**Kick-off: bath transfer bench with commode**

People who can't step over a bath wall need to sit down outside the tub, slide across, lift their legs in and wash seated. Home-care dealers want a bench for this that also serves as a commode. We plan 30,000 a year.

**Fit**
- It straddles a tub wall 380 mm high and up to 120 mm thick. The tub floor is 450 mm wide.
- The tub floor may lie up to 50 mm above the room's; the lowest seat may rise by as much.
- On level floors the seat goes down to 480 mm or lower, to meet a wheelchair, and up at least 75 mm from its lowest, in steps of 15 mm or less.
- The seat is at least 580 mm wide and 370 mm deep.
- The whole bench stays within 850 x 600 mm in plan.
- Taps may be at either end, so the user must be able to sit facing either way.

**Loads**
- User of 136 kg anywhere on the seat; 1.5 times that without lasting damage.
- 670 N down on an arm support, 400 N back on a backrest.
- Stability and strength will be tested to ISO 17966.

**Use**
- Mass 7 kg at most.
- The pail holds at least 8 litres and comes out without tools.
- The user assembles and adjusts the bench without tools, with no more than 20 N on any catch.
- Daily hot water, soap, urine and bathroom cleaner.

**Cost**
Works cost of 40 euros or less, packed.

**Shop and suppliers**
We have sheet-metal, press, tube, welding and machining sections and an assembly hall. Regular suppliers cover castings, extrusions, wire goods, all common kinds of plastic and rubber moulding, upholstery, plating, painting, anodising and standard hardware.

---

**Height and load cases**

The wall is 380 mm high and the seat must come down to 480 mm, so seat and frame share 100 mm. The user weighs 1,335 N, or 2,000 N at proof. I take a sitter 300 mm wide at mid-span, and allow 1,100 N on one leg for someone sitting over a corner.

**1. Four legs astride the wall**

A board across the tub rims is lighter, but a user who sits outside the wall would tip it. So two legs stand in the tub and two on the floor, joined by two rails 336 mm apart. The legs splay 5° fore and aft, which puts the feet 410 mm apart, and 2° endwise. Each leg sets its own height, for unequal floors.

The rail axes lie at 421 mm and the seat top at 457 mm. The lowest things over the wall are screw heads, at 421 − 12.5 − 3.7 = 405 mm. The pail and its wires stay on the tub side, which leaves about 200 mm of straight rail for the wall.

**2. Rails: aluminium, 25 x 2.3 mm**

Each rail is an inverted U. With the load shared, the worst case has the legs fully out and the feet, then 666 mm apart, free to slide. The moment is 667 × (666 − 150) / 4 = 86 Nm. Across a pair of 5.3 mm screw holes the section modulus is 602 mm³. That gives 143 MPa, and 214 MPa at proof, against 240 for 6061-T6.

- A 1.5 mm wall leaves 438 mm³ and 295 MPa at proof, so it yields.
- Mild steel of the same diameter needs a wall of about 2 mm. The two rails would then weigh about 1.25 kg more, and the bench would pass 7 kg.

The bends have a 60 mm radius. The inner legs use the same stock.

**3. One small weldment, the rest bolted**

A fully welded frame is bulky to age and anodise, and welding softens T6 rails. Only the tub end is welded: a cross brace, two leg sleeves and two arm sockets, joined in 6061-T4 and then aged together. The brace leaves each leg squarely, so it is a shallow V. The sleeves slide over the rail stubs.

At the other end a U-shaped brace of 25 x 1.5 mm 6063-T6 is bolted on. Its top touches the seat's underside and carries the outer edge.

**4. Legs that telescope on snap buttons**

Outer legs of 28 x 1.3 mm slide on the inner legs with 0.4 mm of play. An 8 mm button carries the load: 1,100 / (8 × 1.3) = 106 MPa on the outer wall, or 159 at proof, against 170 for 6063-T6.

Steps of 12.7 mm in a single row would leave about 4 mm between holes. I use two rows of four at 25.4 mm pitch, staggered by half a pitch and 38° apart. Steps are 12.7 mm along the leg and the stroke is 88.9 mm. In exchange, the foot must be turned back on its tube after a change of row, because its sole is slanted.

The legs join the rails over 20 x 2 mm spigots. Swaged rail ends would save four spigots and two rivets but need their own machine; stock tube needs only sawing, drilling and riveting, which suits the cost aim. A collar's lip takes the leg's push, and a clip with a 6 mm pin keeps the leg on when the bench is lifted.

**5. A hollow seat in two panels**

An injection-moulded seat of 657 x 410 mm needs some 8 MN of clamping at 30 MPa. Blow moulding works below 1 MPa, so machine and moulds cost far less. HDPE stands the water and cleaners.

The panels are 436 and 218 mm wide, with 2.8 mm skins. Channels fit them over the rails. Deep pockets weld the lower skin to the upper and prop it. The wide panel has a keyhole opening, 214 x 269 mm, with a 108 mm gap at the front for washing.

**6. A backrest that changes sides**

Bolted posts would fix the way the user faces. Instead, two 22 x 1.8 mm tubes slide through guides under both rails and lock with buttons, from the front or the rear. At 400 N each tube sees 200 × 277 = 55 Nm, or 104 MPa, and about 140 at a button hole. The posts plug into these tubes on riveted dowels.

The arm plugs into parallel sockets and lifts straight out. It leans outward only slightly, which keeps its bar over the feet; its top is 152 mm above the seat.

**7. The pail hangs on two wires**

Moulded runners would need a tool; two 4 mm stainless wires need only bending. The pail's skirt rests on them. A waist in the wires springs open by 2 mm a side and keeps the pail in. The space below its ledge holds 9.2 litres.

**Making, at 30,000 a year**

- Rails, braces, arm, back tubes and posts: rotary-draw bent before ageing to T6, one radius per piece, drilled in jigs clear of the bends, anodised.
- Legs, spigots, dowels, sleeves and sockets: sawn from stock tube and drilled.
- Three panels: extrusion blow moulded in HDPE, with rounded edges, and draft on the seat panels; rivet nuts, since a blown wall has no bosses.
- Pail, lid, bail and collars: injection moulded PP. Guides: glass-filled PA6. Clips: acetal moulded over the headed pin.
- Feet: compression-moulded EPDM.
- Wires: CNC formed.
- Bought: 12 snap buttons with springs, 16 M5 rivet nuts, bolts, lock nuts, screws, rivets, washers and end plugs.

**Assembly**

1. Weld, age and anodise the tub-end frame.
2. Rivet spigots into the rails' outer stubs. Slide the other stubs into the sleeves, add their spigots, then bolt and rivet.
3. Bolt on the end brace.
4. Set the rivet nuts; screw the panels up through guides, wires and rails.
5. Fit buttons, collars, washers and feet, and telescope the legs.
6. Rivet the dowels into the posts and screw on the back panel.
7. Fit bail and lid to the pail.
8. The user pins on the legs, plugs in arm and back, and slides in the pail.

**Check against the brief**

- Tub wall: met, with 25 mm above it and about 200 mm of straight rail for its thickness.
- Tub floor: met; the bench takes about 411 mm from the pail wires to the far feet.
- Unequal floors: met; 88 mm of difference is possible, and the lowest seat rises as allowed.
- Seat height: met, 457 to 545 mm in steps under 13 mm.
- Seat size: met, 657 x 410 mm.
- Plan: met, about 726 x 516 mm with the legs fully out.
- Facing either way: met by moving the back; the washing gap is then behind the user.
- User load: met by the rails at 136 kg with both sharing. Missed if one rail takes it all at mid-span with sliding feet: its holes start to yield near 1,100 N. At proof one rail needs 2,000 × 129 / 240 = 1,075 mm³, so a tube wider than 25 mm, with sleeves, spigots and guides to suit; that costs mass, of which 0.8 kg is left. The wide panel isn't yet shown to meet it: 30 / 1.5 = 20 MPa at its pocket lips must be set against warm HDPE under repeated load.
- 1.5 times the load: the rails meet it when they share. The wide panel misses it locally: I estimate 30 MPa at the lips of its pockets, a little past yield. The skin must be thicker there, by an amount still to be worked out. To be tested.
- Arm, 670 N: met, about 83 MPa in the top bar against 170. The bar stands 3 mm inside the outer edge of the feet, so a load straight down on it doesn't tip even an empty bench. With 37 mm more hip room it would stand 34 mm outside them, and roughly 530 N would tip the bench.
- Back, 400 N: strength met, 140 MPa at a button hole, or 183 if pushed at the top edge, against 240. With a light user of 600 N, about 170 N at its top may tip the bench. The feet must stand farther out to front and rear, but even at the edges of the 600 mm plan they hold only 600 × 300 / 850 = 212 N, with the back's top 850 mm up. Whether that is enough, or the back must be lower too, is for the tipping test to show. The full 400 N there needs a user of 400 × 850 / 300 = 1,133 N, so the buyer must be asked how light a user it goes with.
- ISO 17966: to be tested, tipping first.
- Mass: about 6.2 kg by estimate as drawn, over my own aim of 5.4. A pair of 30 x 3 mm rails would add some 0.4 kg, and the thicker skin adds more, so 7 kg is not yet sure. To be weighed with the changes made.
- Pail: met, 9.2 litres, no tools. The front 24 mm of the seat opening lies outside its mouth, so urine can miss it: the wires must hold the pail that much farther forward.
- Assembly and adjustment without tools: met with buttons and clips, if the foot, stretched 1.2 mm over its tube, turns by hand; to be tried, and its bore eased if not.
- Catch force: to be tested. Spring leaves of 0.5 and 0.6 mm would give 5 to 11 N on the buttons, light enough to be pressed by accident, so the leaves are 0.6 mm thick in the back and 0.7 mm in legs and arm. I expect from 8 N at rest to 3 × 190,000 × 0.286 × 7.85 / 42³ = 17 N on a leg button pressed in; the leg clips have no figure yet. Their mouths spread some 3 mm against a back 4.5 mm thick; that force must be worked out, and the band thinned if it passes 20 N.
- Water and cleaners: anodised aluminium, stainless steel, HDPE and PP serve it; to be tested. Acid and chlorine cleaners attack acetal and PA6, and brass can corrode aluminium, so clips, guides and buttons may need other materials.
- Cost: not costed. Blown panels, shared tube stock, riveted spigots and a single weldment serve it.

**To do next**

The model that follows lacks four changes: wider rails, a thicker skin on the wide panel, feet farther out to front and rear, and a pail farther forward. All four hold up its release.

1. Size the rails and the panel, then load both to 2,000 N.
2. Redraw the legs and the pail's wires, then try the tipping.
3. Measure buttons and leg clips on samples.
4. Weigh and cost the bench.

design.py (build123d, millimetres) builds the pieces and their assembly, and ends with product, the parts list, where each made piece names the folder of its shop programs. Its other words: bodies: what moves as one, the first standing still; joins: how the copies of a body hold; joints: a tree, each at 0 in the pose drawn; after: joints that move first; holds_by: the pair that keeps a setting, or hand, or load; lifts_off: kept on by its weight, or free to be pulled out; lifted: off the floor for this move; stops: copies that meet at the end of a range; springs: their two ends; order: each copy with the way it comes from, and how far; show: about six seconds of the product at work; comes_out: pulls right out; bends: pressed aside as the other moves; carries: the load of its use; yearly: how many are made in a year; spec: the ratings, loads, sizes and flows of such a product; turn: leaves its place by turning. Part 1 of 2:

FILE: design.py
"""Bath transfer bench with a commode opening, a pail, an arm and a plug-in backrest."""
from collections import namedtuple
from math import acos, asin, atan2, cos, degrees, radians, sin, sqrt, tan

from build123d import *


X, Y, Z = Vector(1, 0, 0), Vector(0, 1, 0), Vector(0, 0, 1)
SIDES = (-1, 1)  # left and right, or front and rear
CORNERS = [(sx, sy) for sx in SIDES for sy in SIDES]

# Tubes, which slide in one another with 0.4 of play; those that the sitter bends most are of the stronger alloy
Stock = namedtuple("Stock", "d wall material")
STRONG, PLAIN, WELDED = "aluminium 6061-T6", "aluminium 6063-T6", "aluminium 6061-T4"
SOCKET_D, OUTER_D, TUBE_D, SMALL_D = 30, 28, 25, 22
FRAME_TUBE, CROSS_TUBE, BACK_TUBE = Stock(TUBE_D, 2.3, STRONG), Stock(SMALL_D, 2.3, WELDED), Stock(SMALL_D, 1.8, STRONG)
SOCKET_TUBE, LIGHT_TUBE, LEG_TUBE = Stock(SOCKET_D, 2.3, WELDED), Stock(TUBE_D, 1.5, PLAIN), Stock(OUTER_D, 1.3, PLAIN)
SPIGOT_D, DOWEL_D = 20, 18
SPIGOT_TUBE, DOWEL_TUBE = Stock(SPIGOT_D, 2, STRONG), Stock(DOWEL_D, 2, STRONG)
RIB_GRIP = 0.08  # the ribs of plugs are sold a millimetre over the bore, and are drawn bent back
BOLT_HOLE, SCREW_HOLE, RIVET_HOLE, PIN_HOLE = 6.5, 5.3, 4.9, 6.3

# Frame; places on a leg are measured down it from the corner of its rail
RAIL_Z, RAIL_Y, CORNER_X, RAIL_BEND = 421, 168, 315, 60
SPLAY_X, SPLAY_Y = 2, 5
LEG_TILT = acos(cos(radians(SPLAY_X)) * cos(radians(SPLAY_Y)))
STUB_END = 161
SLEEVE_BOLT, SLEEVE_RIVET, BRACE_BOLTS = 81, 131, (71, 121)
LEG_HOLES = {-1: [(SLEEVE_BOLT, BOLT_HOLE), (SLEEVE_RIVET, RIVET_HOLE)], 1: [(down, BOLT_HOLE) for down in BRACE_BOLTS]}
BRACE_TOP = TUBE_D * (0.5 - sin(radians(SPLAY_Y))) / cos(LEG_TILT)  # the end brace carries the edge of the transfer panel
BRACE_END, BRACE_BEND = 141, 55
CROSS_AT, CROSS_BEND, CROSS_WEEP = 128, 60, 30
SOCKET_LENGTH, SOCKET_MID = 74, (SLEEVE_BOLT + SLEEVE_RIVET) / 2
ARM_END = SOCKET_LENGTH / 2 - 4  # below the middle of its socket
ARM_KNEE, ARM_RISE, ARM_LEAN, ARM_TAPER, ARM_BEND = 76, 204, 4, 7, 58  # the lean keeps the bar over the feet

# Legs
COLLAR_LENGTH, COLLAR_LIP, UPPER_COLLAR_D, LOWER_COLLAR_D = 19, 2, 30, 33
PIP_AT, PIP_HOLE, PIP_TIP, PIP_HEIGHT, PIP_RAMP = 10, 4, 1.8, 0.5, 30
CLIP_AT, CLIP_HEIGHT, CLIP_D, CLIP_SHIFT, CLIP_MOUTH = 191.5, 21, 31, 1.5, radians(60)
PIN_D, PIN_LENGTH, PIN_SUNK, PIN_HEAD_D, PIN_HEAD, PIN_POINT = 6, 24, 1.7, 9, 1.5, 0.5  # through one wall of the leg and both of the spigot
SPIGOT_TOP, SPIGOT_LENGTH, SPIGOT_RIVET = 61, 185, 151
INNER_TOP, INNER_LENGTH = STUB_END + COLLAR_LIP, 200
OUTER_TOP, BUTTON_AT = 206, 341
HOLE_COUNT, HOLE_PITCH, ROW_ANGLE = 4, 25.4, 38
STROKE = (HOLE_COUNT - 0.5) * HOLE_PITCH  # to the last hole of the second row
FOOT_D, FOOT_NECK, FOOT_HEIGHT, FOOT_FLANGE, FOOT_FLOOR, FOOT_BORE = 54, 34, 43, 11, 8, 26.8
SOLE_R, SOLE_CHAMFER = 26, 3
FOOT_WASHER, WEEP_D = 2.5, 4
SOLE_AT = RAIL_Z / cos(LEG_TILT)
OUTER_LENGTH = SOLE_AT - FOOT_FLOOR - FOOT_WASHER - OUTER_TOP

# Snap buttons: tube, button, and width, thickness and length of the spring
BUTTONS = {"Leg": (FRAME_TUBE, 8, 10, 0.7, 48), "Arm": (LIGHT_TUBE, 8, 10, 0.7, 48), "Back": (BACK_TUBE, 6, 8, 0.6, 42), "Post": (DOWEL_TUBE, 6, 8, 0.6, 42)}
STAND = {"Leg": 5.5, "Arm": 5.5, "Back": 4, "Post": 4.5}  # above its tube, so that the wall which it locks bears on its straight shank
SPRUNG = 10  # a spring stands so much wider free than fitted

# Seat
SEAT_DEPTH, SEAT_THICK, SEAT_CORNER, SEAT_EDGE, SEAT_DRAFT = 410, 36, 28, 9, 3
FIELD_INSET, FIELD_RISE = 11, 1
SEAT_PARTING = (SEAT_THICK - FIELD_RISE) / 2
SKIN = 2.8
COMMODE_X, COMMODE_WIDTH, TRANSFER_X, TRANSFER_WIDTH = -110, 436, 220, 218
OPENING_R, OPENING_RUN, OPENING_GAP = 107, 55, 108
DRAIN_PITCH, DRAIN_D, DRAIN_MOUTH, DRAIN_BASE, DRAIN_WAIST = 76, 8, 13, 18, 31
COMMODE_DRAINS = [(s * x, y) for s in SIDES for x, y in ((61, 128), (130, 5), (130, -115))]
TRANSFER_DRAINS = [(i * DRAIN_PITCH, (j - (3 - abs(i)) / 2) * DRAIN_PITCH) for i in (-1, 0, 1) for j in range(4 - abs(i))]
TRANSFER_SCREWS = (-75, 25)
COMMODE_RIBS, RIB_LENGTH = (-170, 170), 230
TRANSFER_RIBS = ((-DRAIN_PITCH / 2, 2 * RAIL_Y), (DRAIN_PITCH / 2, RIB_LENGTH))  # place and length; the one far from the end brace stands on the rails
KISS_DEPTH, KISS_R, KISS_TAPER, TACK_R, TACK_X = SEAT_THICK - 1.6 * SKIN, 17, 20, 15, (114, 180)
COMMODE_TACKS = [(0, RAIL_Y), *((s * x, sy * RAIL_Y) for s, sy in CORNERS for x in TACK_X)]
CHANNEL_R, LIP_R, NECK_D, WEEP_OFF = 17, 5, 9, 26

# Backrest
BACK_X, BACK_Z, BACK_FRONT, BACK_CORNER, BACK_BEND = 114, 395, -186, 282, 45
BACK_RAKE, POST_LEAN = 18, 11
SEAM_RISE = 126
KNEE_RISE, POST_RISE = 49, 155
DOWEL_IN_POST, DOWEL_IN_TUBE, DOWEL_BUTTON = 2 * DOWEL_D, 56, 42
POST_RIVETS = (10, 26)
PANEL_WIDTH, PANEL_HEIGHT, PANEL_END, PANEL_THICK, PANEL_CURVE = 410, 172, 146, 32, 900
PANEL_CORNER, PANEL_EDGE, PANEL_RISE, PANEL_AHEAD = 36, 12, 113, 8
SLOT_LENGTH, SLOT_HEIGHT, SLOT_Z, SLOT_EDGE = 118, 33, 49, 8
POST_SCREWS, GROOVE_R = (65, 130), 20
GUIDE_SCREW, GUIDE_LENGTH, GUIDE_WIDTH, GUIDE_BORE, GUIDE_WALL, GUIDE_SEAT = 25, 66, 18, 22.4, 3, 10.5
CATCH_Y = [RAIL_Y + s * (GUIDE_WIDTH / 2 + 4) for s in SIDES]
COMMODE_SCREWS = [s * BACK_X + t * GUIDE_SCREW for s in SIDES for t in SIDES]

# Pail and its wires
PAIL_Z, PAIL_HEIGHT, PAIL_FOOT_R, PAIL_TOP_R, PAIL_WALL = 154, 222, 109, 133, 2
PAIL_TURN, LID_TURN = 6, 35
MOUTH_R, RIM_HEIGHT, LEDGE_R, SKIRT_HEIGHT, TAB_R, TAB_ANGLE, TAB_SPAN = 138, 14, 150, 9, 164, -28, 38
RIM_R, LEDGE_Z = MOUTH_R + PAIL_WALL, PAIL_HEIGHT - RIM_HEIGHT
SKIRT_Z = LEDGE_Z - SKIRT_HEIGHT
BAIL_R, BAIL_THICK, BAIL_HEIGHT, GRIP_R, GRIP_STEP, GRIP_SPAN = 144, 6.5, 11, 162, 2.5, 40
BAIL_WALL, PIVOT_D, EYE_D, PIVOT_PILOT, PILOT_DEPTH, PIVOT_WASHER = 2, 7, 7.5, 2.7, 10.2, 0.8
PIVOT_X, PIVOT_Z = BAIL_R + BAIL_THICK + 0.5, LEDGE_Z + BAIL_HEIGHT / 2
LID_R, LID_HEIGHT, KNOB_LENGTH, KNOB_WIDTH, KNOB_HEIGHT = RIM_R + PAIL_WALL + 0.5, 6, 100, 16, 8
WIRE_D, WIRE_BEND, HOOK_ANGLE, HOOK_TAIL = 4, 6, 170, 10
WIRE = Stock(WIRE_D, 0, "stainless steel 304")
WIRE_DROP_Y, WIRE_FRONT_X, WIRE_RUN_X, WIRE_REAR_X = 133, 159, 135, 86
WAIST_ANGLE, LEAD_LENGTH, LEAD_DROP, WIRE_PLAY = 10, 25, 3, 0.1
WIRE_TOP, WIRE_Z = BACK_Z + GUIDE_SEAT - WIRE_D / 2, SKIRT_Z - WIRE_D / 2 - WIRE_PLAY
WIRE_DROP = WIRE_TOP - PAIL_Z - WIRE_Z
CRADLE_R = PAIL_FOOT_R + (PAIL_TOP_R - PAIL_FOOT_R) * WIRE_Z / (LEDGE_Z - PAIL_WALL) + WIRE_D / 2  # from the pail's axis to a wire that touches it

# Blind rivets, and M5 rivet nuts in the panels
RIVET_D, RIVET_HEAD, RIVET_CROWN, RIVET_BULB, MANDREL_D = 4.8, 10, 2, 7, 3
NUT_HOLE, NUT_HEAD_D, NUT_HEAD, NUT_FOLD, NUT_LENGTH, NUT_THREAD = 7, 10, 1, 9.5, 9.8, 5.5

FRAME = Pos(0, 0, RAIL_Z)


def leg(sx, sy, down=0):
    """A place on a leg, from the middle of the frame: z up the leg, x outward along the bench."""
    return Pos(sx * CORNER_X, sy * RAIL_Y) * Rot(X=sy * SPLAY_Y) * Rot(Y=-sx * SPLAY_X) * Rot(Z=90 - 90 * sx) * Pos(0, 0, -down)


def handed(sx, sy, down):
    """A place on a leg of the standing bench, with y outward: to the front on a front leg, to the rear on a rear one."""
    return FRAME * leg(sx, sy, down) * Rot(Z=90 - 90 * sx * sy)


def on_leg(sx, sy, down, out=0, inward=0):
    return (leg(sx, sy, down) * Pos(out, -sx * sy * inward)).position


def up(sx, sy):
    return Plane(leg(sx, sy)).z_dir


def across(sy):
    """Square to a rail's plane, toward the middle of the bench."""
    return (-sy * Y).rotate(Axis.X, sy * SPLAY_Y)


def socket(sy):
    """The middle of an arm socket, beside its leg; both stand parallel, so that the arm plugs in."""
    return Pos(on_leg(-1, sy, SOCKET_MID)) * Rot(Y=SPLAY_X) * Pos(-SOCKET_D, 0)


def facing(point, way):
    return Plane(point, z_dir=way).location


def leaning(angle):
    """Upward, leaning back by angle."""
    return Z.rotate(Axis.X, -angle)


def through(centre, way, d, tube):
    """A hole across a tube: mouth, direction, diameter and depth."""
    return centre - way * tube / 2, way, d, tube + 0.5


def one_wall(centre, way, d, tube):
    """A hole in the wall that faces way."""
    return centre + way * tube / 2, -way, d, tube / 4


def drill(holes):
    with BuildPart() as bits:
        for mouth, way, d, depth in holes:
            with Locations(facing(mouth - way, way)):
                Cylinder(d / 2, depth + 1, align=(Align.CENTER, Align.CENTER, Align.MIN))
    return bits.part


def tube(path, stock, radius=0, holes=()):
    """A tube or wire through the corners of path, bent to radius and drilled."""
    with BuildPart() as part:
        with BuildLine():
            FilletPolyline(path, radius=radius) if radius else Line(path)
        with BuildSketch(Plane(path[0], z_dir=path[1] - path[0])):
            Circle(stock.d / 2)
            if stock.wall:
                Circle(stock.d / 2 - stock.wall, mode=Mode.SUBTRACT)
        sweep()
        if holes:
            add(drill(holes), mode=Mode.SUBTRACT)
    return part.part


def turned(*points):
    """A body of revolution about z through (r, z) points."""
    with BuildPart() as part:
        with BuildSketch(Plane.XZ):
            Polygon(*points, align=None)
        revolve(axis=Axis.Z)
    return part.part


def circles(part, r, z):
    return [e for e in part.edges().filter_by(GeomType.CIRCLE) if abs(e.radius - r) + abs(e.arc_center.Z - z) < 0.01]


# ---- Frame

def rail(sy):
    path = [on_leg(-1, sy, STUB_END), on_leg(-1, sy, 0), on_leg(1, sy, 0), on_leg(1, sy, STUB_END)]
    screws = [COMMODE_X + x for x in COMMODE_SCREWS] + [TRANSFER_X + x for x in TRANSFER_SCREWS]
    holes = [through(on_leg(sx, sy, down), across(sy), d, TUBE_D) for sx in SIDES for down, d in LEG_HOLES[sx]]
    holes += [one_wall(on_leg(1, sy, SPIGOT_RIVET), across(sy), RIVET_HOLE, TUBE_D)]
    return path, FRAME_TUBE, RAIL_BEND, holes + [through(Vector(x, sy * RAIL_Y), Z, SCREW_HOLE, TUBE_D) for x in screws]


def end_brace():
    path = [on_leg(1, sy, down, inward=TUBE_D) for sy, down in ((-1, BRACE_END), (-1, BRACE_TOP), (1, BRACE_TOP), (1, BRACE_END))]
    return path, LIGHT_TUBE, BRACE_BEND, [through(on_leg(1, sy, down, inward=TUBE_D), across(sy), BOLT_HOLE, TUBE_D) for sy in SIDES for down in BRACE_BOLTS]


def cross_brace():
    """A shallow V whose ends are notched to the leg sleeves and welded to them; a weep hole drains it."""
    front, rear = (on_leg(-1, sy, CROSS_AT, inward=SMALL_D / 2) for sy in SIDES)
    middle = front + across(-1) * (rear.Y / across(-1).Y)
    notches = [through(on_leg(-1, sy, CROSS_AT), -up(-1, sy), SOCKET_D, SMALL_D) for sy in SIDES]
    return [front, middle, rear], CROSS_TUBE, CROSS_BEND, [*notches, one_wall(middle - across(1) * CROSS_WEEP, across(1).cross(-X), WEEP_D, SMALL_D)]


def leg_sleeve():
    return [Z * s * SOCKET_LENGTH / 2 for s in SIDES], SOCKET_TUBE, 0, [through(Z * (SOCKET_MID - down), Y, d, SOCKET_D) for down, d in LEG_HOLES[-1]]


def arm_socket():
    return [Z * s * SOCKET_LENGTH / 2 for s in SIDES], SOCKET_TUBE, 0, [one_wall(Vector(), Y, 8.5, SOCKET_D)]


def arm():
    """Its ends are parallel; above the knees it leans outward and narrows."""
    def half(sy):
        top = (-ARM_RISE * tan(radians(ARM_LEAN)), -sy * ARM_RISE * tan(radians(ARM_TAPER)), ARM_KNEE + ARM_RISE)
        return [(socket(sy) * Pos(p)).position for p in (Z * -ARM_END, Z * ARM_KNEE, top)]
    return half(-1) + half(1)[::-1], LIGHT_TUBE, ARM_BEND, [one_wall(socket(sy).position, Y * sy, 8.3, TUBE_D) for sy in SIDES]


def make_front_rail():
    return tube(*rail(-1))


def make_rear_rail():
    return tube(*rail(1))


def make_end_brace():
    return tube(*end_brace())


def make_cross_brace():
    return tube(*cross_brace())


def make_arm():
    return tube(*arm())


def make_leg_sleeve():
    return tube(*leg_sleeve())


def make_arm_socket():
    return tube(*arm_socket())


# ---- Legs

def spigot():
    """Drilled for both ends of the bench: it takes a sleeve's bolt and rivet, or the end brace's two bolts and a rivet of its own."""
    holes = [through(Z * (SPIGOT_TOP - down), Y, d, SPIGOT_D) for down, d in (*LEG_HOLES[-1], *LEG_HOLES[1], (CLIP_AT, PIN_HOLE))]
    return [Z * -SPIGOT_LENGTH, Vector()], SPIGOT_TUBE, 0, [*holes, one_wall(Z * (SPIGOT_TOP - SPIGOT_RIVET), -Y, RIVET_HOLE, SPIGOT_D)]


def inner_leg():
    """The pin goes in from one side; the button has a hole on both, so that one tube serves legs of either hand."""
    holes = [one_wall(Z * (INNER_TOP - CLIP_AT), Y, PIN_HOLE, TUBE_D), through(Z * (INNER_TOP - BUTTON_AT), X, 8.3, TUBE_D)]
    return [Z * -INNER_LENGTH, Vector()], FRAME_TUBE, 0, [*holes, through(Z * -PIP_AT, Y, PIP_HOLE, TUBE_D)]


def outer_leg():
    """Two rows of height holes; a twist of the leg brings the button to the half steps of the second row."""
    holes = [one_wall(Z * (OUTER_TOP - BUTTON_AT + (k + row / 2) * HOLE_PITCH), X.rotate(Axis.Z, -row * ROW_ANGLE), 8.5, OUTER_D) for row in (0, 1) for k in range(HOLE_COUNT)]
    return [Z * -OUTER_LENGTH, Vector()], LEG_TUBE, 0, [*holes, through(Z * -PIP_AT, Y, PIP_HOLE, OUTER_D)]


def make_leg_spigot():
    return tube(*spigot())


def make_inner_leg():
    return tube(*inner_leg())


def make_outer_leg():
    return tube(*outer_leg())


def collar(d, grips, guides):
    """Sits on a tube's mouth at z = 0, where two pips snap into holes; its lip guides the tube that goes in."""
    r, bore, lip, bottom = d / 2, grips / 2, guides / 2 + 0.15, COLLAR_LIP - COLLAR_LENGTH
    with BuildPart() as part:
        add(turned((bore + 0.16, bottom), (r, bottom), (r - 0.3, COLLAR_LIP), (lip, COLLAR_LIP), (lip + 0.03, 0), (bore, 0)))
        fillet(circles(part, r - 0.3, COLLAR_LIP), 1.2)
        with Locations([facing(Y * s * (bore - PIP_HEIGHT) - Z * PIP_AT, Y * s) for s in SIDES]):  # ramped all round, so that they strip off the core
            Cone(PIP_TIP / 2, PIP_TIP / 2 + 2 * PIP_HEIGHT / tan(radians(PIP_RAMP)), 2 * PIP_HEIGHT, align=(Align.CENTER, Align.CENTER, Align.MIN))
    return part.part


def make_upper_collar():
    return collar(UPPER_COLLAR_D, TUBE_D, SPIGOT_D)


def make_lower_collar():
    return collar(LOWER_COLLAR_D, OUTER_D, TUBE_D)


def make_clip_pin():
    with BuildPart() as pin:
        add(turned((0, PIN_HEAD), (PIN_HEAD_D / 2, PIN_HEAD), (PIN_HEAD_D / 2, 0), (PIN_D / 2, 0), (PIN_D / 2, -PIN_LENGTH), (0, -PIN_LENGTH)))
        chamfer(circles(pin, PIN_D / 2, -PIN_LENGTH), PIN_POINT)
        fillet(circles(pin, PIN_HEAD_D / 2, PIN_HEAD), 0.5)
    return pin.part


PIN_SEAT = facing(X * -(TUBE_D / 2 + PIN_SUNK), -X)


def clip_place(sx, sy):
    """A clip goes on from outside: the front legs turn its closed back to the front, the rear legs its mouth, with the bare tube in it."""
    return handed(sx, sy, CLIP_AT) * Rot(Z=-90)


def make_pin_clip():
    """A smooth band that snaps round the inner leg; it is thickest at its back, which is moulded over the head of its pin."""
    with BuildPart() as clip:
        with BuildSketch() as outline:
            with Locations((-CLIP_SHIFT, 0)):
                Circle(CLIP_D / 2)
            Circle(TUBE_D / 2, mode=Mode.SUBTRACT)
            Polygon((0, 0), (CLIP_D, -CLIP_D * tan(CLIP_MOUTH)), (CLIP_D, CLIP_D * tan(CLIP_MOUTH)), align=None, mode=Mode.SUBTRACT)
            fillet([v for v in outline.vertices() if v.X > 0], 0.8)
        extrude(amount=CLIP_HEIGHT / 2, taper=0.7)
        mirror(about=Plane.XY)
        add(PIN_SEAT * make_clip_pin(), mode=Mode.SUBTRACT)
    return clip.part


SOLE = Rot(Y=degrees(LEG_TILT))


def foot_turn(sx, sy):
    """Turns a foot on its leg until the sole lies flat."""
    level = Plane(leg(sx, sy))
    return Rot(Z=degrees(atan2(level.y_dir.Z, level.x_dir.Z)))


def make_foot():
    """The neck follows the leg; the flange is slanted to lie flat on the floor."""
    r, neck, bore = FOOT_D / 2, FOOT_NECK / 2, FOOT_BORE / 2
    with BuildPart() as flange:
        add(turned((0, 2), (8, 2), (9, 0), (SOLE_R, 0), (r, SOLE_CHAMFER), (r - 0.5, FOOT_FLANGE - 2), (neck - 2, FOOT_FLANGE + 2), (0, FOOT_FLANGE + 2)))
        fillet(circles(flange, r - 0.5, FOOT_FLANGE - 2), 3)
        for ring in (14, 20):  # tread
            add(turned((ring - 1.5, 0), (ring + 1.5, 0), (ring + 1, 2.5), (ring - 1, 2.5)), mode=Mode.SUBTRACT)
    with BuildPart() as foot:
        add(SOLE * flange.part)
        add(turned((0, 6), (neck + 3, 6), (neck, FOOT_HEIGHT), (0, FOOT_HEIGHT)))
        fillet([e for e in foot.edges() if e.geom_type == GeomType.BSPLINE] + circles(foot, neck, FOOT_HEIGHT), 2)
        add(drill([(Z * FOOT_HEIGHT, -Z, 2 * bore, FOOT_HEIGHT - FOOT_FLOOR)]), mode=Mode.SUBTRACT)
        Hole(WEEP_D / 2)  # lets out the water that runs in at the height holes
    return foot.part


# ---- Blow-moulded panels: each is its outside less the same shape set in by one skin

def capsule(length, r):
    """A rod along y with ball ends."""
    with BuildPart() as rod:
        with BuildSketch():
            SlotCenterToCenter(length, 2 * r, rotation=90)
            split(bisect_by=Plane.YZ)
        revolve(axis=Axis.Y)
    return Rot(Y=90) * rod.part


def kiss_off(length, r, inset):
    """A channel along y, or a cone, so deep that the mould welds the lower skin to the upper and props it."""
    r += inset / cos(radians(KISS_TAPER))
    with BuildPart() as pocket:
        with BuildSketch():
            SlotCenterToCenter(length, 2 * r, rotation=90) if length else Circle(r)
        extrude(amount=KISS_DEPTH + inset / 4, taper=KISS_TAPER)
        if inset:  # inside, the squeezed melt leaves a bead in the corner
            extrude(pocket.faces().sort_by(Axis.Z)[-1], amount=inset / 2, taper=-KISS_TAPER)
        else:
            fillet(pocket.edges().group_by(Axis.Z)[-1], 3)
    return pocket.part

def nut_seat(inset):
    """A flat in the crown of a channel, which sinks a rivet nut's head flush."""
    r, top = NUT_HEAD_D / 2 + 1 + inset * tan(radians(22.5)), NUT_HEAD + inset
    return turned((0, top - 5), (r + 5, top - 5), (r, top), (0, top))


def seat_nuts(screws):
    return [facing((x, sy * RAIL_Y, TUBE_D / 2), Z) for x in screws for sy in SIDES]


BACK_NUTS = [facing((s * BACK_X, -SMALL_D / 2, rise - PANEL_RISE), -Y) for s in SIDES for rise in POST_SCREWS]

def seat_body(outline, drains, ribs, screws, inset, tacks=()):
    with BuildPart() as body:
        with BuildSketch(Plane.XY.offset(SEAT_PARTING)):
            add(outline)
            offset(amount=-inset)
        extrude(amount=SEAT_PARTING - inset, taper=SEAT_DRAFT)
        fillet(body.edges().group_by(Axis.Z)[-1], SEAT_EDGE - inset)
        mirror(about=Plane.XY.offset(SEAT_PARTING))
        with BuildSketch(Plane.XY.offset(2 * SEAT_PARTING - inset)):
            add(outline)
            offset(amount=-FIELD_INSET - inset / 2)
        extrude(amount=FIELD_RISE, taper=45)
        add(ribs, mode=Mode.SUBTRACT)  # stiffening channels
        with Locations(*drains):
            add(turned((0, 0), (DRAIN_BASE / 2 + inset, 0), (DRAIN_D / 2 + inset * 1.15, DRAIN_WAIST), (DRAIN_MOUTH / 2 + inset * 1.2, SEAT_THICK), (0, SEAT_THICK)), mode=Mode.SUBTRACT)
        fillet([e for w in body.faces().sort_by(Axis.Z)[0].inner_wires() for e in w.edges()], LIP_R - inset)
        with BuildSketch(Plane.YZ) as channels:  # for the rails
            with Locations((-RAIL_Y, TUBE_D / 2 - CHANNEL_R), (RAIL_Y, TUBE_D / 2 - CHANNEL_R)):
                Circle(CHANNEL_R + inset)
            with Locations((0, inset - 0.2)):
                Rectangle(2 * SEAT_DEPTH, SEAT_THICK, align=(Align.CENTER, Align.MAX))
            fillet([v for v in channels.vertices() if abs(v.X) < SEAT_DEPTH / 2], LIP_R - inset)
        extrude(amount=COMMODE_WIDTH, both=True, mode=Mode.SUBTRACT)
        with Locations(seat_nuts(screws)):
            add(nut_seat(inset), mode=Mode.SUBTRACT)
        if tacks:
            with Locations(*tacks):
                add(kiss_off(0, TACK_R, inset), mode=Mode.SUBTRACT)
    return body.part


def commode_body(inset=0):
    with BuildSketch() as outline:
        Rectangle(COMMODE_WIDTH, SEAT_DEPTH)
        with Locations((0, -OPENING_RUN / 2)):
            SlotCenterToCenter(OPENING_RUN, 2 * OPENING_R, rotation=90, mode=Mode.SUBTRACT)
        Rectangle(OPENING_GAP, SEAT_DEPTH, align=(Align.CENTER, Align.MAX), mode=Mode.SUBTRACT)
        fillet([v for v in outline.vertices() if abs(v.Y) > OPENING_R + 1], SEAT_CORNER)
    ribs = [Pos(x, 0) * kiss_off(RIB_LENGTH, KISS_R, inset) for x in COMMODE_RIBS]
    return seat_body(outline.sketch, COMMODE_DRAINS, ribs, COMMODE_SCREWS, inset, COMMODE_TACKS)


def transfer_body(inset=0):
    with BuildSketch() as outline:
        RectangleRounded(TRANSFER_WIDTH, SEAT_DEPTH, SEAT_CORNER)
    ribs = [Pos(x, 0) * kiss_off(length, KISS_R, inset) for x, length in TRANSFER_RIBS]
    return seat_body(outline.sketch, TRANSFER_DRAINS, ribs, TRANSFER_SCREWS, inset)


def back_body(inset=0):
    """Curved about z; the posts lie in grooves at x = +-BACK_X, y = 0."""
    with BuildPart() as body:
        with BuildSketch(Plane.XZ) as outline:
            with BuildLine():
                for s in SIDES:
                    ThreePointArc((-PANEL_WIDTH / 2, s * PANEL_END / 2), (0, s * PANEL_HEIGHT / 2), (PANEL_WIDTH / 2, s * PANEL_END / 2))
                    Line((s * PANEL_WIDTH / 2, -PANEL_END / 2), (s * PANEL_WIDTH / 2, PANEL_END / 2))
            make_face()
            fillet(outline.vertices(), PANEL_CORNER)
            if inset:
                offset(amount=-inset)
            with Locations((0, SLOT_Z)):
                SlotOverall(SLOT_LENGTH + 2 * inset, SLOT_HEIGHT + 2 * inset, mode=Mode.SUBTRACT)
        extrude(amount=2 * PANEL_THICK, both=True)
        with BuildSketch():
            with Locations((0, -PANEL_AHEAD - PANEL_CURVE)):
                Circle(PANEL_CURVE + PANEL_THICK / 2 - inset)
                Circle(PANEL_CURVE - PANEL_THICK / 2 + inset, mode=Mode.SUBTRACT)
        extrude(amount=PANEL_HEIGHT, both=True, mode=Mode.INTERSECT)
        fillet([e for f in body.faces().sort_by(SortBy.AREA)[-2:] for e in f.outer_wire().edges()], PANEL_EDGE - inset)
        fillet([e for f in body.faces().sort_by(SortBy.AREA)[-2:] for e in f.inner_wires()[0].edges()], SLOT_EDGE - inset)
        with Locations([Pos(s * BACK_X, GROOVE_R - SMALL_D / 2, POST_RISE + 4 - PANEL_RISE - PANEL_HEIGHT / 2) * Rot(X=-90) for s in SIDES]):
            add(capsule(PANEL_HEIGHT, GROOVE_R + inset), mode=Mode.SUBTRACT)
        with Locations(BACK_NUTS):
            add(nut_seat(inset), mode=Mode.SUBTRACT)
    return body.part


SEAT_NECK, BACK_NECK = facing((0, SEAT_DEPTH / 2, SEAT_PARTING), Y), facing((0, -PANEL_AHEAD, -PANEL_HEIGHT / 2), -Z)
SEAT_WEEPS = [(Y * (RAIL_Y + s * WEEP_OFF), Z, WEEP_D, 2 * SKIN) for s in SIDES]  # on both sides of the rear channel
TRANSFER_WEEPS = [*SEAT_WEEPS, (Vector(-DRAIN_PITCH, RAIL_Y - WEEP_OFF), Z, WEEP_D, 2 * SKIN)]  # a third for the hollow beyond the long rib


def nut_holes(seats):
    return [(seat.position, Plane(seat).z_dir, NUT_HOLE, 2 * SKIN) for seat in seats]


COMMODE_HOLES, TRANSFER_HOLES, BACK_HOLES = nut_holes(seat_nuts(COMMODE_SCREWS)) + SEAT_WEEPS, nut_holes(seat_nuts(TRANSFER_SCREWS)) + TRANSFER_WEEPS, nut_holes(BACK_NUTS)


def hollow(body, neck, holes):
    r = NECK_D / 2
    with BuildPart() as panel:
        add(body())
        add(body(SKIN), mode=Mode.SUBTRACT)
        add(neck * turned((0, 1), (0, -2 * SKIN), (r, -2 * SKIN), (r, -SKIN), (r - 0.7 * SKIN, -0.7 * SKIN), (r - SKIN, 0), (r - SKIN, 1)), mode=Mode.SUBTRACT)  # blow hole
        add(drill(holes), mode=Mode.SUBTRACT)
    return panel.part


def make_commode_panel():
    return hollow(commode_body, SEAT_NECK, COMMODE_HOLES)


def make_transfer_panel():
    return hollow(transfer_body, SEAT_NECK, TRANSFER_HOLES)


def make_back_panel():
    return hollow(back_body, BACK_NECK, BACK_HOLES)


# ---- Backrest; its tubes are measured from the axis of the run under the seat

RAKE, LEAN = leaning(-BACK_RAKE), leaning(POST_LEAN)
BEHIND_RAKE, BEHIND_LEAN = RAKE.cross(X), LEAN.cross(X)
SEAM = Y * BACK_CORNER + RAKE * SEAM_RISE
KNEE = SEAM + RAKE * KNEE_RISE


def back_tube():
    holes = [one_wall(Y * y, -Z, 6.3, SMALL_D) for y in CATCH_Y] + [one_wall(SEAM - RAKE * DOWEL_BUTTON, BEHIND_RAKE, 6.5, SMALL_D)]
    return [Y * BACK_FRONT, Y * BACK_CORNER, SEAM], BACK_TUBE, BACK_BEND, holes


def back_post():
    holes = [through(KNEE + LEAN * rise, -BEHIND_LEAN, SCREW_HOLE, SMALL_D) for rise in POST_SCREWS]
    holes += [one_wall(SEAM + RAKE * rise, BEHIND_RAKE, RIVET_HOLE, SMALL_D) for rise in POST_RIVETS]
    return [SEAM, KNEE, KNEE + LEAN * POST_RISE], BACK_TUBE, BACK_BEND, holes


def post_dowel():
    holes = [one_wall(Z * rise, Y, RIVET_HOLE, DOWEL_D) for rise in POST_RIVETS] + [one_wall(Z * -DOWEL_BUTTON, Y, 6.3, DOWEL_D)]
    return [Z * -DOWEL_IN_TUBE, Z * DOWEL_IN_POST], DOWEL_TUBE, 0, holes


def make_back_tube():
    return tube(*back_tube())


def make_back_post():
    return tube(*back_post())


def make_post_dowel():
    return tube(*post_dowel())


def make_back_guide():
    """A ring for a back tube on a saddle that fits the rail."""
    r, top = GUIDE_BORE / 2 + GUIDE_WALL, GUIDE_SEAT + 4.5
    with BuildPart() as guide:
        with BuildSketch(Plane.XZ) as outline:
            Circle(r)
            with Locations((0, GUIDE_SEAT)):
                Rectangle(GUIDE_LENGTH, top - GUIDE_SEAT, align=(Align.CENTER, Align.MIN))
            fillet([v for v in outline.vertices() if abs(v.Y - GUIDE_SEAT) < 0.1 and abs(v.X) < r + 1], 1)
        extrude(amount=GUIDE_WIDTH / 2, taper=0.6)
        Cone(GUIDE_BORE / 2, GUIDE_BORE / 2 + 0.1, GUIDE_WIDTH / 2, rotation=(90, 0, 0), align=(Align.CENTER, Align.CENTER, Align.MIN), mode=Mode.SUBTRACT)
        mirror(about=Plane.XZ)
        with Locations((0, 0, RAIL_Z - BACK_Z)):
            Cylinder(TUBE_D / 2, GUIDE_LENGTH, rotation=(0, 90, 0), mode=Mode.SUBTRACT)
        with Locations((-GUIDE_SCREW, 0, top), (GUIDE_SCREW, 0, top)):
            Hole(SCREW_HOLE / 2)
    return guide.part


# ---- Pail

def hook(screw, drop, hand):
    """Tail and corner of a hook round a screw, from which the wire runs to drop."""
    gap, tangent = drop - screw, WIRE_BEND * tan(radians(HOOK_ANGLE / 2))
    way = gap.normalized().rotate(Axis.Z, -hand * degrees(asin(WIRE_BEND / gap.length)))
    corner = drop - way * (sqrt(gap.length ** 2 - WIRE_BEND ** 2) + tangent)
    return [corner + way.rotate(Axis.Z, hand * (HOOK_ANGLE - 180)) * (tangent + HOOK_TAIL), corner]


def pail_wire(s):
    """Hangs on an outer screw of the front guide and an inner one of the rear, and bows round the pail.

    The pail rides up the lead-in, springs the waist open by 2 a side, and is stopped by the rear half, which closes in."""
    front, rear = Vector(s * WIRE_FRONT_X, -WIRE_DROP_Y), Vector(s * WIRE_REAR_X, WIRE_DROP_Y)
    level, low = Z * -WIRE_DROP, Z * -(WIRE_DROP + LEAD_DROP)
    stop = degrees(atan2(WIRE_DROP_Y, WIRE_REAR_X) - acos(CRADLE_R / rear.length))
    waist = (X * s * CRADLE_R).rotate(Axis.Z, -s * WAIST_ANGLE)
    belly = (X * s * CRADLE_R / cos(radians(stop + WAIST_ANGLE) / 2)).rotate(Axis.Z, s * (stop - WAIST_ANGLE) / 2)
    mouth = Vector(s * WIRE_RUN_X, -WIRE_DROP_Y)
    run = [front + low, mouth + low, *(p + level for p in (mouth + Y * LEAD_LENGTH, waist, belly, rear))]
    start, end = hook(Vector(s * (BACK_X + GUIDE_SCREW), -RAIL_Y), front, -s), hook(Vector(s * (BACK_X - GUIDE_SCREW), RAIL_Y), rear, -s)
    return [*start, front, *run, rear, *reversed(end)], WIRE, WIRE_BEND


def make_left_wire():
    return tube(*pail_wire(-1))


def make_right_wire():
    return tube(*pail_wire(1))


def sector(r0, r1, span, middle=0):
    """Part of a ring, about the direction that is middle degrees from -y."""
    with BuildSketch() as sketch:
        Circle(r1)
        Circle(r0, mode=Mode.SUBTRACT)
        Polygon((0, 0), *((Y * -3 * r1).rotate(Axis.Z, middle + k * span / 2) for k in (-1, 0, 1)), align=None, mode=Mode.INTERSECT)
    return sketch.sketch


PIVOTS = [facing(Vector(s * PIVOT_X, 0, PIVOT_Z), X * s) for s in SIDES]


def make_pail():
    """The rim steps out to the mouth, and drains inward; the ledge round it is turned down as a skirt, which rests on the wires and bulges to a finger tab."""
    w, top, low = PAIL_WALL, PAIL_HEIGHT, LEDGE_Z - PAIL_WALL
    step = LEDGE_Z + 0.3 * w
    with BuildPart() as ledge:
        with BuildSketch(Plane.XY.offset(SKIRT_Z)) as outline:
            Circle(LEDGE_R)
            add(sector(RIM_R, TAB_R, TAB_SPAN, TAB_ANGLE))
            fillet([v for v in outline.vertices() if v.Y < -1], 2 * w)
        extrude(amount=SKIRT_HEIGHT, taper=2)
        fillet(ledge.edges().group_by(Axis.Z)[-1], w)
        extrude(offset(outline.sketch, -w, mode=Mode.PRIVATE), SKIRT_HEIGHT - w, taper=2, mode=Mode.SUBTRACT)
        Hole(RIM_R - w / 2)
    with BuildPart() as pail:
        add(turned((0, 0), (PAIL_FOOT_R, 0), (PAIL_TOP_R, low), (RIM_R + w, low), (RIM_R + w, LEDGE_Z), (RIM_R + 0.3, LEDGE_Z), (RIM_R, top),
                   (MOUTH_R, top), (MOUTH_R - 0.3, step), (PAIL_TOP_R - w, LEDGE_Z), (PAIL_FOOT_R - w, w), (0, w)))
        fillet(circles(pail, PAIL_FOOT_R, 0), 7)
        fillet(circles(pail, PAIL_FOOT_R - w, w), 7 - w)
        fillet(circles(pail, PAIL_TOP_R - w, LEDGE_Z) + circles(pail, MOUTH_R - 0.3, step), w)
        fillet(circles(pail, RIM_R, top) + circles(pail, MOUTH_R, top) + circles(pail, PAIL_TOP_R, low) + circles(pail, RIM_R + 0.3, LEDGE_Z), w / 4)
        add(ledge.part)
        with Locations(PIVOTS):  # trunnions for the bail
            root = RIM_R - w / 4 - PIVOT_X
            add(turned((0, 0), (PIVOT_D / 2 - 0.15, 0), (PIVOT_D / 2, root), (0, root)))
            add(turned((0, 0), (PIVOT_PILOT / 2 + 0.05, 0), (PIVOT_PILOT / 2 - 0.05, -PILOT_DEPTH), (0, -PILOT_DEPTH)), mode=Mode.SUBTRACT)
    return pail.part


def make_bail():
    """A half hoop that lies on the ledge; its grip steps down and out from it, with a rounded shoulder and blunt ends."""
    half, outer = BAIL_HEIGHT / 2, BAIL_R + BAIL_THICK
    with BuildPart() as grip:
        with BuildSketch() as outline:
            add(sector(BAIL_R + 0.5, GRIP_R, GRIP_SPAN))
            fillet(outline.vertices(), 4)
        extrude(amount=half - GRIP_STEP, taper=1)
        fillet(grip.edges().group_by(Axis.Z)[-1], GRIP_STEP)
        extrude(grip.faces().sort_by(Axis.Z)[0], half, taper=1)
    with BuildPart() as bail:
        extrude(sector(BAIL_R, outer, 190), half, taper=1)
        mirror(about=Plane.XY)
        add(grip.part)
        for r0, r1, span, high in ((BAIL_R + BAIL_WALL, outer, 174, BAIL_HEIGHT), (BAIL_R + 1.5 * BAIL_WALL, GRIP_R, GRIP_SPAN - 2, BAIL_HEIGHT - GRIP_STEP)):  # channels, open below
            with BuildSketch(Plane.XY.offset(-half)):
                add(sector(r0, r1 - BAIL_WALL, span))
            extrude(amount=high - BAIL_WALL, taper=1, mode=Mode.SUBTRACT)
        with BuildSketch(Plane.YZ):
            with Locations((-BAIL_R, 0)):
                SlotCenterToCenter(2 * BAIL_R, BAIL_HEIGHT)
            Circle(EYE_D / 2, mode=Mode.SUBTRACT)
        extrude(amount=2 * BAIL_R, both=True, mode=Mode.INTERSECT)
    return bail.part


def make_lid():
    """Lies on the rim, with its skirt round it."""
    w = PAIL_WALL
    with BuildPart() as lid:
        add(turned((0, LID_HEIGHT), (LID_R - 0.1, LID_HEIGHT), (LID_R, 0), (LID_R - w, 0), (LID_R - 0.1 - w, LID_HEIGHT - w), (0, LID_HEIGHT - w)))
        fillet(circles(lid, LID_R - 0.1, LID_HEIGHT), 2.5)
        fillet(circles(lid, LID_R - 0.1 - w, LID_HEIGHT - w), w / 4)
        for inset, mode in ((0, Mode.ADD), (w, Mode.SUBTRACT)):
            with BuildPart(mode=mode) as knob:
                with BuildSketch(Plane.XY.offset(LID_HEIGHT - inset)):
                    SlotOverall(KNOB_LENGTH - 2 * inset, KNOB_WIDTH - 2 * inset)
                extrude(amount=KNOB_HEIGHT, taper=4)
                fillet(knob.edges().group_by(Axis.Z)[-1], 4 - inset)
    return lid.part


# ---- Bought parts

def leaf_seat(kind):
    """How far from the axis a button's leaf bears on the bore."""
    stock, _, width, _, _ = BUTTONS[kind]
    return sqrt((stock.d - 2 * stock.wall) ** 2 - width ** 2) / 2


def head_height(kind):
    return BUTTONS[kind][0].d / 2 + STAND[kind] - leaf_seat(kind)


def make_button_spring(kind):
    """The V of a snap button, as fitted in a tube along z; its fold lies toward +z."""
    _, d, width, leaf, length = BUTTONS[kind]
    x, flat = leaf_seat(kind) - leaf / 2, d / 2 + 2
    with BuildPart() as spring:
        with BuildSketch(Plane.XZ):
            with BuildLine():
                FilletPolyline((x, -flat), (x, flat), (2.4, length - flat), (-2.4, length - flat), (-x, flat), (-x, -flat), radius=1.8)
            trace(line_width=leaf)
        extrude(amount=width / 2, both=True)
    return spring.part


def make_button(kind):
    d = BUTTONS[kind][1]
    with BuildPart() as button:
        with BuildSketch(Plane.YZ.offset(leaf_seat(kind))):
            Circle(d / 2)
        extrude(amount=head_height(kind))
        fillet(button.faces().sort_by(Axis.X)[-1].edges(), 0.4 * d)
    return button.part


def make_tube_plug(stock, head=4, deep=13):
    r, rib, sleeve = stock.d / 2, (stock.d + RIB_GRIP) / 2 - stock.wall, stock.d / 2 - stock.wall - 1.2
    with BuildPart() as plug:
        add(turned((0, head), (r, head), (r, 0), (sleeve, 0), (sleeve, -deep), (sleeve - 1.6, -deep), (sleeve - 1.6, 0), (0, 0)))
        fillet(circles(plug, r, head), 0.4 * head)
        with Locations(*[(0, 0, -2.8 * k) for k in (1, 2, 3, 4)]):
            add(turned((sleeve, 0), (rib, 0), (rib, 0.9), (sleeve, 0.9)))
    return plug.part


def make_blind_rivet(outside, stock):
    """As set in a tube along x of diameter outside: its blind end is swollen against the bore of stock, round the stub of its mandrel."""
    bore = stock.d / 2 - stock.wall
    grip, r, head = outside / 2 - bore, RIVET_D / 2, RIVET_HEAD / 2
    with BuildPart() as rivet:
        add(turned((0, -grip), (RIVET_BULB / 2, -grip), (RIVET_BULB / 2, -grip - r), (r, -grip - 2 * r), (0, -grip - 2 * r)))
        with Locations((0, 0, -outside / 2)):
            Cylinder(bore, RIVET_HEAD, rotation=(0, 90, 0), mode=Mode.INTERSECT)
        add(turned((0, 0.6), (MANDREL_D / 2, 0.6), (MANDREL_D / 2, RIVET_CROWN), (0.65 * head, 0.8 * RIVET_CROWN), (head, 0.7), (head, 0), (r, 0), (r, -grip - r), (0, -grip - r)))
        fillet(circles(rivet, 0.65 * head, 0.8 * RIVET_CROWN), 4)
    return rivet.part


def make_rivet_nut():
    """As set: its neck is folded behind the panel's skin."""
    r, thread = NUT_HOLE / 2, NUT_THREAD - NUT_LENGTH
    return turned((2.8, NUT_HEAD), (NUT_HEAD_D / 2, NUT_HEAD), (NUT_HEAD_D / 2, 0), (r, 0), (r, -SKIN), (NUT_FOLD / 2, -SKIN), (NUT_FOLD / 2, -SKIN - 1.3),
                  (r, -SKIN - 1.3), (r, -NUT_LENGTH), (2.5, -NUT_LENGTH), (2.5, thread), (2.8, thread))


def make_bolt(length):
    with BuildPart() as bolt:
        add(turned((0, 3.3), (2.2, 3.3), (4, 2.2), (5.25, 0.5), (5.25, 0), (3, 0), (3, -length), (0, -length)))
        fillet(circles(bolt, 4, 2.2), 4)
        with BuildSketch(Plane.XY.offset(3.3)):
            RegularPolygon(2, 6, major_radius=False)
        extrude(amount=-2.1, mode=Mode.SUBTRACT)
    return bolt.part


def make_pan_screw(length, d=5, point=0.6):
    head, high = 0.95 * d, 0.74 * d
    with BuildPart() as screw:
        add(turned((0, high), (0.57 * d, high), (head, 0.33 * d), (head, 0), (d / 2, 0), (d / 2, point - length), (max(d / 2 - point, 0.1 * d), -length), (0, -length)))
        with BuildSketch(Plane.XY.offset(high)):
            Rectangle(head, 0.2 * d)
            Rectangle(0.2 * d, head)
        extrude(amount=-high / 2, mode=Mode.SUBTRACT)
    return screw.part


def make_lock_nut():
    with BuildPart() as nut:
        with BuildSketch():
            RegularPolygon(5, 6, major_radius=False)
        extrude(amount=5.2)
        Cylinder(4.6, 7, align=(Align.CENTER, Align.CENTER, Align.MIN))
        Hole(3)
    return nut.part


def make_washer(bore, d, thick):
    return turned((bore / 2, 0), (d / 2, 0), (d / 2, thick), (bore / 2, thick))


BACKS = [Pos(COMMODE_X + s * BACK_X, 0, BACK_Z) for s in SIDES]
COMMODE, TRANSFER = Pos(COMMODE_X, 0, RAIL_Z), Pos(TRANSFER_X, 0, RAIL_Z)
BACK_PANEL = Pos(COMMODE_X, 0, BACK_Z) * Pos(KNEE + LEAN * PANEL_RISE) * Rot(X=-POST_LEAN)
PAIL = Pos(COMMODE_X, 0, PAIL_Z) * Rot(Z=PAIL_TURN)
ARM_UP = Z.rotate(Axis.Y, SPLAY_X)

BUTTON_PLACES = {
    "Leg": [FRAME * leg(sx, sy, BUTTON_AT) for sx, sy in CORNERS],
    "Arm": [FRAME * socket(sy) * Rot(Z=90 * sy) for sy in SIDES],
    "Back": [back * Plane(Y * y, -Z, Y * s).location for back in BACKS for s, y in zip(SIDES, CATCH_Y)],
    "Post": [back * Plane(SEAM - RAKE * DOWEL_BUTTON, BEHIND_RAKE, RAKE).location for back in BACKS]}
LOCK_NUTS = [(-1, sy, SLEEVE_BOLT, SOCKET_D / 2) for sy in SIDES] + [(1, sy, down, 1.5 * TUBE_D) for sy in SIDES for down in BRACE_BOLTS]
PANEL_NUTS = [(name, panel * seat * Pos(0, 0, NUT_HEAD) * Rot(X=180)) for name, panel, seats in (
    ("Commode panel-1", COMMODE, seat_nuts(COMMODE_SCREWS)), ("Transfer panel-1", TRANSFER, seat_nuts(TRANSFER_SCREWS)), ("Back panel-1", BACK_PANEL, BACK_NUTS)) for seat in seats]
HOOK_SCREWS = [Vector(COMMODE_X + s * (BACK_X - sy * GUIDE_SCREW), sy * RAIL_Y, WIRE_TOP - WIRE_D / 2) for s, sy in CORNERS]
GUIDE_SCREWS = [Vector(COMMODE_X + s * (BACK_X + sy * GUIDE_SCREW), sy * RAIL_Y, BACK_Z + GUIDE_SEAT) for s, sy in CORNERS]
SEAT_SCREWS = [Vector(TRANSFER_X + x, sy * RAIL_Y, RAIL_Z - TUBE_D / 2) for x in TRANSFER_SCREWS for sy in SIDES]

if __name__ == "__main__":
    def legs(down, piece):
        return [FRAME * leg(sx, sy, down) * piece for sx, sy in CORNERS]

    def copies(places, piece):
        return [place * piece for place in places]

    def bolted(sx, sy, down, face):
        return FRAME * Plane(on_leg(sx, sy, down, inward=-face), up(sx, sy), -across(sy)).location

    foot = make_foot()
    assembly = Compound(children=[
        FRAME * make_front_rail(),  # Front rail-1
        FRAME * make_rear_rail(),  # Rear rail-1
        FRAME * make_end_brace(),  # End brace-1
        FRAME * make_cross_brace(),  # Cross brace-1
        FRAME * make_arm(),  # Arm-1
        *copies([FRAME * leg(-1, sy, SOCKET_MID) for sy in SIDES], make_leg_sleeve()),  # Leg sleeve
        *copies([FRAME * socket(sy) * Rot(Z=90 - 90 * sy) for sy in SIDES], make_arm_socket()),  # Arm socket
        *copies(BUTTON_PLACES["Arm"], make_button("Arm")),  # Arm button
        *copies(BUTTON_PLACES["Arm"], make_button_spring("Arm")),  # Arm spring
        *copies([FRAME * facing(on_leg(1, sy, BRACE_END, inward=TUBE_D), -up(1, sy)) for sy in SIDES], make_tube_plug(LIGHT_TUBE)),  # Brace plug
        *copies([FRAME * socket(sy) * facing(Z * -ARM_END, -Z) for sy in SIDES], make_tube_plug(LIGHT_TUBE)),  # Arm plug
        *copies([bolted(-1, sy, SLEEVE_BOLT, SOCKET_D / 2) for sy in SIDES], make_bolt(40)),  # Socket bolt
        *copies([bolted(-1, sy, SLEEVE_RIVET, SOCKET_D / 2) for sy in SIDES], make_blind_rivet(SOCKET_D, SPIGOT_TUBE)),  # Sleeve rivet
        *copies([bolted(1, sy, down, TUBE_D / 2) for sy in SIDES for down in BRACE_BOLTS], make_bolt(60)),  # Brace bolt
        *copies([FRAME * facing(on_leg(sx, sy, down, inward=face), across(sy)) for sx, sy, down, face in LOCK_NUTS], make_washer(6.4, 12, 1.6)),  # Washer
        *copies([FRAME * facing(on_leg(sx, sy, down, inward=face + 1.6), across(sy)) for sx, sy, down, face in LOCK_NUTS], make_lock_nut()),  # Lock nut
        *copies([handed(*corner, SPIGOT_TOP) for corner in CORNERS], make_leg_spigot()),  # Leg spigot
        *copies([handed(1, sy, SPIGOT_RIVET) * Plane(Y * -TUBE_D / 2, Z, -Y).location for sy in SIDES], make_blind_rivet(TUBE_D, SPIGOT_TUBE)),  # Spigot rivet
        *copies([handed(*corner, INNER_TOP) for corner in CORNERS], make_inner_leg()),  # Inner leg
        *legs(INNER_TOP, make_upper_collar()),  # Upper collar
        *copies([clip_place(*corner) for corner in CORNERS], make_pin_clip()),  # Pin clip
        *copies([clip_place(*corner) * PIN_SEAT for corner in CORNERS], make_clip_pin()),  # Clip pin
        *copies(BUTTON_PLACES["Leg"], make_button("Leg")),  # Leg button
        *copies(BUTTON_PLACES["Leg"], make_button_spring("Leg")),  # Leg spring
        *legs(OUTER_TOP, make_outer_leg()),  # Outer leg
        *legs(OUTER_TOP, make_lower_collar()),  # Lower collar
        *legs(SOLE_AT - FOOT_FLOOR, make_washer(15, OUTER_D, FOOT_WASHER)),  # Foot washer
        *[FRAME * leg(sx, sy, SOLE_AT) * foot_turn(sx, sy) * foot for sx, sy in CORNERS],  # Foot
        COMMODE * make_commode_panel(),  # Commode panel-1
        TRANSFER * make_transfer_panel(),  # Transfer panel-1
        *copies([place for _, place in PANEL_NUTS], make_rivet_nut()),  # Rivet nut
        *copies([back * Pos(0, sy * RAIL_Y) for back in BACKS for sy in SIDES], make_back_guide()),  # Back guide
        *copies([facing(p, -Z) for p in SEAT_SCREWS], make_pan_screw(40)),  # Seat screw
        *copies([facing(p, -Z) for p in GUIDE_SCREWS], make_pan_screw(40)),  # Guide screw
        *copies([facing(p, -Z) for p in HOOK_SCREWS], make_washer(5.3, 15, 2)),  # Hook washer
        *copies([facing(p - Z * 2, -Z) for p in HOOK_SCREWS], make_pan_screw(45)),  # Hook screw
        Pos(COMMODE_X, 0, WIRE_TOP) * make_left_wire(),  # Left wire-1
        Pos(COMMODE_X, 0, WIRE_TOP) * make_right_wire(),  # Right wire-1
        *copies(BACKS, make_back_tube()),  # Back tube
        *copies(BACKS, make_back_post()),  # Back post
        *copies([back * Pos(SEAM) * Rot(X=BACK_RAKE) for back in BACKS], make_post_dowel()),  # Post dowel
        *copies([back * Plane(SEAM + RAKE * rise + BEHIND_RAKE * SMALL_D / 2, RAKE, BEHIND_RAKE).location for back in BACKS for rise in POST_RIVETS], make_blind_rivet(SMALL_D, DOWEL_TUBE)),  # Post rivet
        *copies(BUTTON_PLACES["Post"], make_button("Post")),  # Post button
        *copies(BUTTON_PLACES["Post"], make_button_spring("Post")),  # Post spring
        *copies(BUTTON_PLACES["Back"], make_button("Back")),  # Back button
        *copies(BUTTON_PLACES["Back"], make_button_spring("Back")),  # Back spring
        *copies([back * facing(p, way) for back in BACKS for p, way in ((Y * BACK_FRONT, -Y), (KNEE + LEAN * POST_RISE, LEAN))], make_tube_plug(BACK_TUBE)),  # Back plug
        BACK_PANEL * make_back_panel(),  # Back panel-1
        *copies([back * facing(KNEE + LEAN * rise + BEHIND_LEAN * SMALL_D / 2, BEHIND_LEAN) for back in BACKS for rise in POST_SCREWS], make_pan_screw(35)),  # Back screw
        PAIL * make_pail(),  # Pail-1
        PAIL * Pos(0, 0, PAIL_HEIGHT + PAIL_WALL - LID_HEIGHT) * Rot(Z=LID_TURN) * make_lid(),  # Lid-1
        PAIL * Pos(0, 0, PIVOT_Z) * make_bail(),  # Bail-1
        *copies([PAIL * pivot for pivot in PIVOTS], make_washer(3.7, 11, PIVOT_WASHER)),  # Bail washer
        *copies([PAIL * pivot * Pos(0, 0, PIVOT_WASHER) for pivot in PIVOTS], make_pan_screw(9.5, 3.5, 2.8)),  # Bail screw
    ])


def made(name, material, finish, **more):
    return {name: {"folder": name.lower().replace(" ", "_"), "material": material, "finish": finish, **more}}


def bought(name, part, finish="stainless steel", material="stainless steel 304", **more):
    return {name: {"bought": part, "material": material, "finish": finish, **more}}


def names(piece, count):
    return [f"{piece}-{k + 1}" for k in range(count)]


def way_in(put, way, travel):
    return {"put": put if isinstance(put, list) else [put], "from": way, "travel": travel}


GREY = "#757c8a plastic"
